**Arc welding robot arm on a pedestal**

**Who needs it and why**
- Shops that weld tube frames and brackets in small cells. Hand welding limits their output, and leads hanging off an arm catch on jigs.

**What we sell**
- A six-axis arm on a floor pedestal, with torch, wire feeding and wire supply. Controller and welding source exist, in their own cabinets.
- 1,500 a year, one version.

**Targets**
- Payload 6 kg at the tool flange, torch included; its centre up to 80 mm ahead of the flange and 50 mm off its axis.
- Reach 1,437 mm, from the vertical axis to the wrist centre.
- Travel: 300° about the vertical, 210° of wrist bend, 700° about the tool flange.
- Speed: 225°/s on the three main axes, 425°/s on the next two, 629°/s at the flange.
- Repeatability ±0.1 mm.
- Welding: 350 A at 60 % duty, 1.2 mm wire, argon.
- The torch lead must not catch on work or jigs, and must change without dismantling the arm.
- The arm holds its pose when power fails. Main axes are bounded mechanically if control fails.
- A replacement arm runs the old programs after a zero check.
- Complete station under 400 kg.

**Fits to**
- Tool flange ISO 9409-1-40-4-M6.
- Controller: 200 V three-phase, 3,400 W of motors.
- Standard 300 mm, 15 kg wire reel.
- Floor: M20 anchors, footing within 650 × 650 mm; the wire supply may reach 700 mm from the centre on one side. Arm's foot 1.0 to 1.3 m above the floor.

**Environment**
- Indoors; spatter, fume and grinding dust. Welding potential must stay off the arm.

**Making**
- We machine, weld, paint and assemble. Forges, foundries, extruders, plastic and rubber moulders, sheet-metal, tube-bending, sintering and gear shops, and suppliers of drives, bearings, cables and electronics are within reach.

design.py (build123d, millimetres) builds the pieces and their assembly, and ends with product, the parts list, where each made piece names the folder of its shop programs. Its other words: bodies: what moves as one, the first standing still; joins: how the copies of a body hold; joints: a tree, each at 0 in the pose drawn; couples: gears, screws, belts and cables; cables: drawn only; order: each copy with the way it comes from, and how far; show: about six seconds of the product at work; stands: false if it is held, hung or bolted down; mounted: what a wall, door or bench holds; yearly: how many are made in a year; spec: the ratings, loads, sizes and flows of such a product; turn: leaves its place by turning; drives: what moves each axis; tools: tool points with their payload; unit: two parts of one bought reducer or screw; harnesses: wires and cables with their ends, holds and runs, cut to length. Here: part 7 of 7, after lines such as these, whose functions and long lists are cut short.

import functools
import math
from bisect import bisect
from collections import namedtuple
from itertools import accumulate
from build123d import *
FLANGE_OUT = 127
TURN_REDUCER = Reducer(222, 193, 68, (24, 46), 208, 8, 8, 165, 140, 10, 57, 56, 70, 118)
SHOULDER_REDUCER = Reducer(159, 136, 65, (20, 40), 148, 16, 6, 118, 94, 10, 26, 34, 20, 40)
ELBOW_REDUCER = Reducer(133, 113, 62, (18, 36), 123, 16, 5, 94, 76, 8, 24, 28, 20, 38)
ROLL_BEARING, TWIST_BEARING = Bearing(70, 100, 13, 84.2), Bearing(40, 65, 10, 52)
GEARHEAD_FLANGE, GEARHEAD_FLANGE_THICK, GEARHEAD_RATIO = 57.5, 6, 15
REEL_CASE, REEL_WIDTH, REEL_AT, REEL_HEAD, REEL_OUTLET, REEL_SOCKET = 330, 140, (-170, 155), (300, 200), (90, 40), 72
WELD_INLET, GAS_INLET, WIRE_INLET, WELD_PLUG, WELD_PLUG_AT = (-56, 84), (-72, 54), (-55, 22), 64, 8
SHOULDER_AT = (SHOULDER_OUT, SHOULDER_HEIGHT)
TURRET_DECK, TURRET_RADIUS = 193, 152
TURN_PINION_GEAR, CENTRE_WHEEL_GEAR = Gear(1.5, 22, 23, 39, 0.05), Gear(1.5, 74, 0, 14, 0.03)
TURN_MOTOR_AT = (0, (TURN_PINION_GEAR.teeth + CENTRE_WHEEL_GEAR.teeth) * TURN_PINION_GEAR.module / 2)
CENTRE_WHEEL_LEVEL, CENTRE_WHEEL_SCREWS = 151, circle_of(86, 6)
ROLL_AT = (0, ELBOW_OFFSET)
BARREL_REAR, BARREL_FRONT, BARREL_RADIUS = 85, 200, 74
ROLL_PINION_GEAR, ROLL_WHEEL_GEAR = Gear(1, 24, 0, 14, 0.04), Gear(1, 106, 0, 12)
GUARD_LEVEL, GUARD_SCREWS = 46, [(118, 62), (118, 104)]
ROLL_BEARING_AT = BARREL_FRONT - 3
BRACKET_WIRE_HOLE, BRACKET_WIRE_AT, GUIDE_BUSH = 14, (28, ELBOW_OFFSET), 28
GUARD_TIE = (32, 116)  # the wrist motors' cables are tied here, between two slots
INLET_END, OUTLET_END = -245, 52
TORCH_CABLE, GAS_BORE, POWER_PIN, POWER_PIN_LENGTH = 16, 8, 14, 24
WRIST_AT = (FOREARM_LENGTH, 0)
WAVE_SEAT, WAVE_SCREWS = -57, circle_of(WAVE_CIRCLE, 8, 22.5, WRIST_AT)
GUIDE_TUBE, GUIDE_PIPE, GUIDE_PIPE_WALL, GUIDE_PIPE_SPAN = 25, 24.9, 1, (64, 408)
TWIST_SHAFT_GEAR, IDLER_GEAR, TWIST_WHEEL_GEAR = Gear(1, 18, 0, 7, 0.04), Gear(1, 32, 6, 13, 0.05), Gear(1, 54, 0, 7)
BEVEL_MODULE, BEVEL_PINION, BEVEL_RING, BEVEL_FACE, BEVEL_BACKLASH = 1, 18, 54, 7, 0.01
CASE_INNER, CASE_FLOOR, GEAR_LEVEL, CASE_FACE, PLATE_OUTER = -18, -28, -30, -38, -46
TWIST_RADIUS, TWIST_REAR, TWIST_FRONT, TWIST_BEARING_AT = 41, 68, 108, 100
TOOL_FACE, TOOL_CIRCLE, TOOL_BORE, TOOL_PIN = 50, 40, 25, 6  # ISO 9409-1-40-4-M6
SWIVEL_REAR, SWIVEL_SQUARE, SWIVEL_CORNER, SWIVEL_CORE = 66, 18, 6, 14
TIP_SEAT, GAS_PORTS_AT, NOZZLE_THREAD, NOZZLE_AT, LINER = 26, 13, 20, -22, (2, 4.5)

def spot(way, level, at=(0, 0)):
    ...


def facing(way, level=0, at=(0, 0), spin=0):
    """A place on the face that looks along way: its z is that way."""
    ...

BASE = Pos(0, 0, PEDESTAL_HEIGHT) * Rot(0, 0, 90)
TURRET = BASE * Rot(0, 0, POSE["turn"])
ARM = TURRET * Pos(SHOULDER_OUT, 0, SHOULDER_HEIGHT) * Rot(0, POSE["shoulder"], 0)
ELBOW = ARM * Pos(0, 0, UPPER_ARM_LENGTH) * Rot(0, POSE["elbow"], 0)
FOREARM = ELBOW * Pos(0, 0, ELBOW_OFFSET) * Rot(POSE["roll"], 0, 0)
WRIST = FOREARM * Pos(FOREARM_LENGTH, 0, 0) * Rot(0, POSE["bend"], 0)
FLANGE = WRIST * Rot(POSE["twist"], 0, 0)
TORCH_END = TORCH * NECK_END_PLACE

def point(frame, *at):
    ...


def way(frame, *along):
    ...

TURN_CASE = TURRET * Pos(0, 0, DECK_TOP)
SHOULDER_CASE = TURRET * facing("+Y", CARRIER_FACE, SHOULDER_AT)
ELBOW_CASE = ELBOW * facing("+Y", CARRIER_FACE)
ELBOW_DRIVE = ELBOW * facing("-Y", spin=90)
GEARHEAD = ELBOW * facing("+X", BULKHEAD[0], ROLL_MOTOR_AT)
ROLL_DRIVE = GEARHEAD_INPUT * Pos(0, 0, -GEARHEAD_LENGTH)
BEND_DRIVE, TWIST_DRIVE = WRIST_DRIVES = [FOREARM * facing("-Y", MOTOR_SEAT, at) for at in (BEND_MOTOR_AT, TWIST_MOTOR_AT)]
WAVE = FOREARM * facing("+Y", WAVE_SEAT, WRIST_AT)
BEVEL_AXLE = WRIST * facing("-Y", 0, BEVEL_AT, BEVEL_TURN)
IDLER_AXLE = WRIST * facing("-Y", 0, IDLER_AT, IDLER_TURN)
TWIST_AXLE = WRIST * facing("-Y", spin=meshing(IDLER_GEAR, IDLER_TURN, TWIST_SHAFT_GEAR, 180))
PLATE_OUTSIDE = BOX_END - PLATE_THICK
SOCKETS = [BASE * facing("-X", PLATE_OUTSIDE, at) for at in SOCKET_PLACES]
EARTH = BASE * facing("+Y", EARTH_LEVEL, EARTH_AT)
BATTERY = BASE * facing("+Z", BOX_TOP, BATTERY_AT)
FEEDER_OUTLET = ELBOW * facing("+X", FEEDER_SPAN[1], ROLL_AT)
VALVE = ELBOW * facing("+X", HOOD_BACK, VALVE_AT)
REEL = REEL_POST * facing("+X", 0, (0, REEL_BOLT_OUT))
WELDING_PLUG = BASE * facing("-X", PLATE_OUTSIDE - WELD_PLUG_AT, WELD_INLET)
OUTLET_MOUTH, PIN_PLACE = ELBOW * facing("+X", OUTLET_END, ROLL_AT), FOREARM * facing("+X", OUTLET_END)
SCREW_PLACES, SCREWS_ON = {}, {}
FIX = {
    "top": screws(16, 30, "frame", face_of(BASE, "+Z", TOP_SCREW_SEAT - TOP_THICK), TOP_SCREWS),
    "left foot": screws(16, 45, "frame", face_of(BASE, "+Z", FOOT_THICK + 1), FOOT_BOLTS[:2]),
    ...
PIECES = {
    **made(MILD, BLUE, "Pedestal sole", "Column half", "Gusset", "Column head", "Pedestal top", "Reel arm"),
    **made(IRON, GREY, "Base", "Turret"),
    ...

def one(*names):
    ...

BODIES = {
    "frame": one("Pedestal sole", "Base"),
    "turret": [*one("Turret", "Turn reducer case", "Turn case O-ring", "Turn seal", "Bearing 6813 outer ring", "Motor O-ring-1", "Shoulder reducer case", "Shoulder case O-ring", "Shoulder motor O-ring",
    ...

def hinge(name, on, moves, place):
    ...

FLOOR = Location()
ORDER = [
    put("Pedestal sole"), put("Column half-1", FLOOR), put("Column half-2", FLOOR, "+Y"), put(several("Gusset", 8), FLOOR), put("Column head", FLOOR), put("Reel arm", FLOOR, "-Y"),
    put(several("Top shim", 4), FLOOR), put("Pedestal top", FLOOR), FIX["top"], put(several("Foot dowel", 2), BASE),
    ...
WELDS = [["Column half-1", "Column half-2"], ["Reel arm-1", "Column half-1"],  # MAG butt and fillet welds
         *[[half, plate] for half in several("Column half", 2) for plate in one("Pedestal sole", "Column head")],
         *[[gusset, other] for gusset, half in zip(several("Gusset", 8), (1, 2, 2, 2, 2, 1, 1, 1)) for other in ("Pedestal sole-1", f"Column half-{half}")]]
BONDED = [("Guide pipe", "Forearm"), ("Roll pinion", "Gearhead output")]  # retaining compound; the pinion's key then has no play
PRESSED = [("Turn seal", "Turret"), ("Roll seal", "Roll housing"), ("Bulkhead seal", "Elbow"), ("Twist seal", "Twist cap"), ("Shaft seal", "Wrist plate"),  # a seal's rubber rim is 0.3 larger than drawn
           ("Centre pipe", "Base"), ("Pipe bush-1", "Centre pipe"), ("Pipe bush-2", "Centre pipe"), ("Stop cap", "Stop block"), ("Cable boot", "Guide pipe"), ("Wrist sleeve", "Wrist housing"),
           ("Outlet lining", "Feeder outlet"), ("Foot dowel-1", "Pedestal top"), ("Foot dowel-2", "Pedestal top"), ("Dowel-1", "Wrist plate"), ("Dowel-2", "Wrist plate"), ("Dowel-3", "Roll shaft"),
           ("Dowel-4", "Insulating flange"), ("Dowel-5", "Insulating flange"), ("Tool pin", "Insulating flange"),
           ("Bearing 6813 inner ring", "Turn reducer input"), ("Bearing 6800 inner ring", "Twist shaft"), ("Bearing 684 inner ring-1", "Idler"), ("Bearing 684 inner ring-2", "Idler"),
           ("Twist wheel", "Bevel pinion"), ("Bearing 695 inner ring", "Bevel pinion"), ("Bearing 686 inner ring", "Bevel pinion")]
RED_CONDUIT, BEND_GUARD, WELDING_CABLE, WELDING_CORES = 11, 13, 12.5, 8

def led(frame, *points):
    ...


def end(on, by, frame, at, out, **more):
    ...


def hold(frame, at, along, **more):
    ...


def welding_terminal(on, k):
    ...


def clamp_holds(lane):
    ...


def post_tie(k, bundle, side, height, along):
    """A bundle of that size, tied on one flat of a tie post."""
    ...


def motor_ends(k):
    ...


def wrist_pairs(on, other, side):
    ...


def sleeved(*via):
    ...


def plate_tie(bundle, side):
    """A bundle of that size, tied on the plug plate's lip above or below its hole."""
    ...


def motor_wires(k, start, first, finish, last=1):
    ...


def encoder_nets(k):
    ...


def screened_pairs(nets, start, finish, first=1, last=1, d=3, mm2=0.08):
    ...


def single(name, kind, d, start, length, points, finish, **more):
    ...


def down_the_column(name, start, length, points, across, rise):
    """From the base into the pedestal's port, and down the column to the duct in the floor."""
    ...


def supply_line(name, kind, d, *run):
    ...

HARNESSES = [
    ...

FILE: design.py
    {"name": "Wrist", "after": "Cable clamp-4",
     "ends": {**wrist_pairs(None, "Arm", 1), **motor_ends(5), **motor_ends(6)},
     "holds": {"guard": hold(ELBOW, spot("+Y", GUARD_LEVEL - 5, GUARD_TIE), (0, 0, 1), tie="Motor guard-1"), "pipe": hold(FOREARM, (322, 17.5, 0), (1, 0, 0), tie="Guide pipe-1")},
     "runs": [sleeved("wrist power", 60, "guard"), sleeved("wrist signal", 53, "guard"),
              sleeved("guard", 386, *led(ELBOW, (28, 38, 150), (44, 32, 176), (BARREL_REAR, *BRACKET_WIRE_AT), (130, 24, 192), (175, 13, 192)), *led(FOREARM, (240, 17, -5)), "pipe"),
              *[["pipe", length, name] for name, length in (("m5", 58), ("e5", 66), ("m6", 58), ("e6", 66))]],
     "wires": [wire for k, pin in ((5, 1), (6, 7)) for wire in motor_wires(k, "wrist power", pin, f"m{k}")],
     "cables": [screened_pairs(encoder_nets(k), "wrist signal", f"e{k}", pin) for k, pin in ((5, 1), (6, 8))]},
    {"name": "Battery lead", "after": "Battery-1",
     "ends": {"pack": end("Battery-1", "lead", BATTERY, (-6, 15, 28), (0, 1, 0), row=way(BATTERY, 1, 0, 0)), "board": {"board": "Encoder board-1", "ref": "J8"}},
     "runs": [{"via": ["pack", 42, "board"], "cover": "twisted"}],
     "wires": [["CELL", "pack.1", "board.1", "AWG26 PTFE red", 0.01], ["GND", "pack.2", "board.2", "AWG26 PTFE black", 0.01]]},
    {"name": "Welding supply", "after": "Cable clamp-4",
     "ends": {"socket": welding_terminal("Welding socket-1", 0),
              "inlet": end("Gas inlet-1", "fitting", BASE, spot("+X", PLATE_OUTSIDE + 16, GAS_INLET), (1, 0, 0)),
              "stud": welding_terminal("Feeder outlet-1", 1), "valve": end("Gas valve-1", "fitting", VALVE, (-7, 26, 12), (0, 1, 0))},
     "holds": {**clamp_holds(1), "box": hold(BASE, (-190, -58, 64), (0, 0, -1)), "elbow": post_tie(3, 6.4, -1, 14, (-1, 0, 0)), "plate": plate_tie(6.4, -1)},
     "runs": [["socket", 36, "box"], ["inlet", 125, *led(BASE, (-236, -76, 66), (-204, -68, 84)), "box"], ["box", 132, *led(BASE, (-208, -58, 46), (-234, -38, 50), (-214, -16, 34)), "c1"],
              ["c1", 498, *led(BASE, (-97, -10, 25), (-28, -6, 22), (12, 3, 66), (6, 2, 130)), *led(TURRET, (-12, -2, 230)), "top"],
              sleeved("top", 264, *led(TURRET, (-44, -25, 396), (-76, -32, 362), (-88, -34, 268)), "c2"),
              sleeved("c2", 560, *led(TURRET, (-70, -190, 255), (30, -240, 345), (150, -232, 415)), "c3"),
              sleeved("c3", 254, "c4"),
              sleeved("c4", 490, *led(ARM, (-48, -215, 570)), *led(ELBOW, (45, -245, 118), (135, -225, 162)), "c5"),
              sleeved("c5", 158, *led(ELBOW, (138, -114, 176), (96, -94, 190)), "stud"),
              ["c5", 175, *led(ELBOW, (158, -110, 158), (158, -90, 118), (136, -77, 84)), "elbow"], ["elbow", 121, *led(ELBOW, (30, -74, 78)), "plate"],
              ["plate", 195, *led(ELBOW, (-30, -16, 80), (-96, 10, 56)), "valve"]],
     "wires": [["WELD", "socket.1", "stud.1", "AWG8 PTFE flex black", 34]] * WELDING_CORES,
     "cables": [{"kind": "black PTFE hose 6x4", "d": 6, "from": "inlet", "to": "valve"}]},
    single("Gas hose", "black PU hose 6x4", 6, end("Gas valve-1", "fitting", VALVE, (7, 26, 12), (0, 1, 0)), 400, led(ELBOW, (-90, 60, 70), (0, 135, 95), (60, 140, 150), (25, 85, 180)),
           end("Feeder outlet-1", "fitting", FEEDER_OUTLET, (26, 0, 26), (1, 0, 0))),
    single("Torch cable", "black through-arm torch hose pack, torsion rated: 50 mm2 round a gas bore of 8 with a steel liner 2 x 4.5, and two switch leads", TORCH_CABLE,
           end("Power pin-1", "lead", PIN_PLACE, (0, 0, POWER_PIN_LENGTH), (0, 0, 1)), 667,
           led(FOREARM, (GUIDE_PIPE_SPAN[1], 0, 0)), end("Torch swivel-1", "lead", WRIST, (SWIVEL_REAR, 0, 0), (-1, 0, 0))),
    supply_line("Motor cable", "screened motor cable of the controller", 18, end("Base socket-1", "heavy-duty 42", SOCKETS[0], (0, 50, 43), (0, 1, 0), drawn="Base plug-1", keyed="coding pins"),
                1375, [[-56, -290, 1040]], -14, 10),
    supply_line("Encoder cable", "screened encoder cable of the controller", 12, end("Base socket-2", "heavy-duty 42", SOCKETS[1], (0, 50, 43), (0, 1, 0), drawn="Base plug-2", keyed="coding pins"),
                1395, [[-16, -295, 1030]], 10, 14),
    supply_line("Welding lead", "welding cable 50 mm2, fine-stranded", WELDING_CABLE, end("Welding plug-1", "screw", WELDING_PLUG, (0, 0, WELD_PLUG), (0, 0, 1)),
                1580, [[50, -430, 1185], [20, -340, 1030]], 0, -14),
    supply_line("Gas line", "black PU hose 6x4", 6, end("Gas inlet-1", "fitting", BASE, spot("-X", PLATE_OUTSIDE - 20, GAS_INLET), (-1, 0, 0)), 1468, [[74, -352, 1165], [40, -290, 1030]], 20, -8),
    {**down_the_column("Earth lead", end("Earth terminal-1", "screw", EARTH, (0, 5, 8), (0, 1, 0)), 1270, [[-100, -205, 1080], [-84, -185, 975]], -18, -12),
     "wires": [["PE", "a.1", "b.1", "6 mm2 green-yellow"]]},
]


def conduit(d, finish, *stations):
    return {"d": d, "finish": finish, "through": [[on, point(frame, *at), way(frame, *along)] for on, frame, at, along in stations]}


BASE_GUARD_END, FEEDER_GUARD_END = ("frame", FLOOR, (80, -450, 1150), (-0.5, 0.5, 0.7)), ("elbow", ELBOW, (-308, 9, 148), (0.6, -0.2, 0.78))
CONDUITS = [  # the welding wire's way from the reel to the base, and on through axis 1 to the feeder; each hangs free between its two couplings, and is not fastened at the points between
    conduit(RED_CONDUIT, "#d8404e plastic", ("frame", FLOOR, point(REEL, REEL_AT[0] + REEL_HEAD[0] + 30, *REEL_OUTLET), (0, 0, 1)), ("frame", FLOOR, (200, -440, 880), (0, -0.3, 1)), BASE_GUARD_END),
    conduit(BEND_GUARD, "#4b4e52 plastic", BASE_GUARD_END, ("frame", BASE, (PLATE_OUTSIDE - 30, *WIRE_INLET), (1, 0, 0))),
    conduit(RED_CONDUIT, "#d8404e plastic",
            ("frame", BASE, (PLATE_OUTSIDE + 16, *WIRE_INLET), (1, 0, 0)), ("frame", BASE, (-117, -36, 11), (1, 0.1, 0)), ("frame", BASE, (-20, -14, 46), (1, 0.2, 1.1)),
            ("frame", BASE, (-2, -14, 130), (-0.1, 0.1, 1)), ("turret", TURRET, (4, 14, 230), (0.15, 0, 1)), ("turret", TURRET, (10, 0, 380), (0, 0.05, 1)), ("turret", TURRET, (94, 100, 490), (1, 0.1, -0.35)),
            ("upper arm", ARM, (-102, 100, 393), (-0.5, 0, 0.85)), ("elbow", ELBOW, (-268, 55, -32), (-0.65, -0.2, 0.75)), FEEDER_GUARD_END),
    conduit(BEND_GUARD, "#4b4e52 plastic", FEEDER_GUARD_END, ("elbow", ELBOW, (INLET_END, *ROLL_AT), (1, 0, 0)))]

ARM_GRAMS = 170000
STATION_GRAMS = 175000  # pedestal, wire reel, feeder and torch: an estimate

product = {
    "name": "Six-axis arc welding robot, 6 kg, 1,437 mm, on its pedestal",
    "yearly": 1500,
    "pieces": PIECES,
    "bodies": {name: members + SCREWS_ON.get(name, []) for name, members in BODIES.items()},
    "joins": [*[[*pair, "weld"] for pair in WELDS], *[[*one(*pair), "press"] for pair in PRESSED], *[[*one(*pair), "glue"] for pair in BONDED],
              ["Guide bush-1", "Feeder bracket-1", "snap"]],
    "joints": [
        hinge("turn", "frame", "turret", TURN_CASE * Pos(0, 0, TURN_REDUCER.length / 2)),
        hinge("shoulder", "turret", "upper arm", SHOULDER_CASE * Pos(0, 0, SHOULDER_REDUCER.length / 2)),
        hinge("elbow", "upper arm", "elbow", ELBOW_CASE * Pos(0, 0, ELBOW_REDUCER.length / 2)),
        hinge("roll", "elbow", "forearm", FOREARM * facing("+X", ROLL_BEARING_AT + ROLL_BEARING.width / 2)),
        hinge("bend", "forearm", "wrist", WAVE),
        hinge("twist", "wrist", "flange", WRIST * facing("+X", TWIST_BEARING_AT + TWIST_BEARING.width / 2)),
        hinge("centre gear", "turret", "centre gear", TURRET * Pos(0, 0, CENTRE_WHEEL_LEVEL)),
        hinge("turn rotor", "turret", "turn rotor", TURRET * facing("+Z", TURRET_DECK, TURN_MOTOR_AT)),
        hinge("shoulder rotor", "turret", "shoulder rotor", TURRET * facing("+Y", 0, SHOULDER_AT)),
        hinge("elbow rotor", "elbow", "elbow rotor", ELBOW_DRIVE),
        hinge("roll pinion", "elbow", "roll pinion", GEARHEAD),
        hinge("roll rotor", "elbow", "roll rotor", ROLL_DRIVE),
        hinge("wave generator", "forearm", "wave generator", FOREARM * facing("-Y", WAVE_SEAT, WRIST_AT)),
        hinge("bend rotor", "forearm", "bend rotor", BEND_DRIVE),
        hinge("twist rotor", "forearm", "twist rotor", TWIST_DRIVE),
        hinge("bevel shaft", "wrist", "bevel shaft", BEVEL_AXLE * Pos(0, 0, -CASE_FACE)),
        hinge("idler", "wrist", "idler", IDLER_AXLE * Pos(0, 0, -CASE_FACE)),
        hinge("twist shaft", "wrist", "twist shaft", TWIST_AXLE * Pos(0, 0, -CASE_FACE))],
    "couples": [
        {"follows": "centre gear", "drive": "turn", "ratio": 32.54, "between": ["Turn reducer input-1", "Turn reducer crank-1"], "unit": True},
        {"follows": "turn rotor", "drive": "centre gear", "ratio": -CENTRE_WHEEL_GEAR.teeth / TURN_PINION_GEAR.teeth, "between": ["Turn pinion-1", "Centre wheel-1"]},
        {"follows": "shoulder rotor", "drive": "shoulder", "ratio": 126, "between": ["Shoulder reducer input-1", "Shoulder reducer crank-1"], "unit": True},
        {"follows": "elbow rotor", "drive": "elbow", "ratio": 126, "between": ["Elbow reducer input-1", "Elbow reducer crank-1"], "unit": True},
        {"follows": "roll pinion", "drive": "roll", "ratio": -ROLL_WHEEL_GEAR.teeth / ROLL_PINION_GEAR.teeth, "between": ["Roll pinion-1", "Roll wheel-1"]},
        {"follows": "roll rotor", "drive": "roll pinion", "ratio": GEARHEAD_RATIO, "between": ["Gearhead input-1", "Gearhead output-1"], "unit": True},
        {"follows": "wave generator", "drive": "bend", "ratio": 50, "between": ["Wave generator-1", "Bend reducer output-1"], "unit": True},
        {"follows": "bend rotor", "drive": "wave generator", "between": ["Bend motor pulley-1", "Bend pulley-1"], "belt": "Bend belt-1"},
        {"follows": "bevel shaft", "drive": "twist", "ratio": -BEVEL_RING / BEVEL_PINION, "between": ["Bevel pinion-1", "Bevel ring-1"]},
        {"follows": "idler", "drive": "bevel shaft", "ratio": -TWIST_WHEEL_GEAR.teeth / IDLER_GEAR.teeth, "between": ["Idler-1", "Twist wheel-1"]},
        {"follows": "twist shaft", "drive": "idler", "ratio": -IDLER_GEAR.teeth / TWIST_SHAFT_GEAR.teeth, "between": ["Twist shaft-1", "Idler-1"]},
        {"follows": "twist rotor", "drive": "twist shaft", "between": ["Twist motor pulley-1", "Twist pulley-1"], "belt": "Twist belt-1"}],
    "drives": [  # motor torque x ratio x efficiency, or the reducer's rating if that is less
        {"joint": "turn", "by": ["Turn motor stator-1", "Turn motor rotor-1"], "rated": 205, "peak": 620, "speed": 225, "brake": True},
        {"joint": "shoulder", "by": ["Shoulder motor stator-1", "Shoulder motor rotor-1"], "rated": 412, "peak": 1029, "speed": 225, "brake": True},
        {"joint": "elbow", "by": ["Elbow motor stator-1", "Elbow motor rotor-1"], "rated": 240, "peak": 612, "speed": 225, "brake": True},
        {"joint": "roll", "by": ["Roll motor stator-1", "Roll motor rotor-1"], "rated": 16, "peak": 48, "speed": 425, "brake": True},
        {"joint": "bend", "by": ["Wrist motor stator-1", "Wrist motor rotor-1"], "rated": 14.5, "peak": 34, "speed": 425, "brake": True},
        {"joint": "twist", "by": ["Wrist motor stator-2", "Wrist motor rotor-2"], "rated": 8, "peak": 14, "speed": 629, "brake": True, "with": "bend"}],  # the belt and the teeth limit its peak
    "tools": [{"on": "Tool flange-1", "at": point(FLANGE, FLANGE_OUT, 0, 0), "payload_kg": 6}],
    "harnesses": HARNESSES,
    "cables": CONDUITS,
    "order": ORDER,
    "show": [
        {"move": {"turn": -12, "shoulder": 2, "elbow": -4, "twist": 12}, "seconds": 1.5, "steady": True},
        {"move": {"turn": -60, "shoulder": -70, "elbow": -25, "roll": -85, "bend": -100, "twist": -120}, "seconds": 1.5},
        {"move": {"turn": 14, "shoulder": -6, "elbow": -12, "roll": -30, "bend": 35, "twist": 40}, "seconds": 1.5},
        {"move": {"turn": 0, "shoulder": 0, "elbow": 0, "roll": 0, "bend": 0, "twist": 0}, "seconds": 1.5}],
    "stands": False,
    "mounted": ["Pedestal sole-1"],  # on eight M20 floor anchors, which belong to the building
    "spec": {"grams": ARM_GRAMS + STATION_GRAMS, "volts": 200, "watts": 3400, "mates": [["Tool flange-1", f"PCD {TOOL_CIRCLE}"]],
             "flows": [{"of": "argon", "bar": 0.1, "in": point(WRIST, SWIVEL_REAR + 5, 3.1, 0), "out": point(TORCH_END, 6, 0, TIP_SEAT + 33)}]},
}
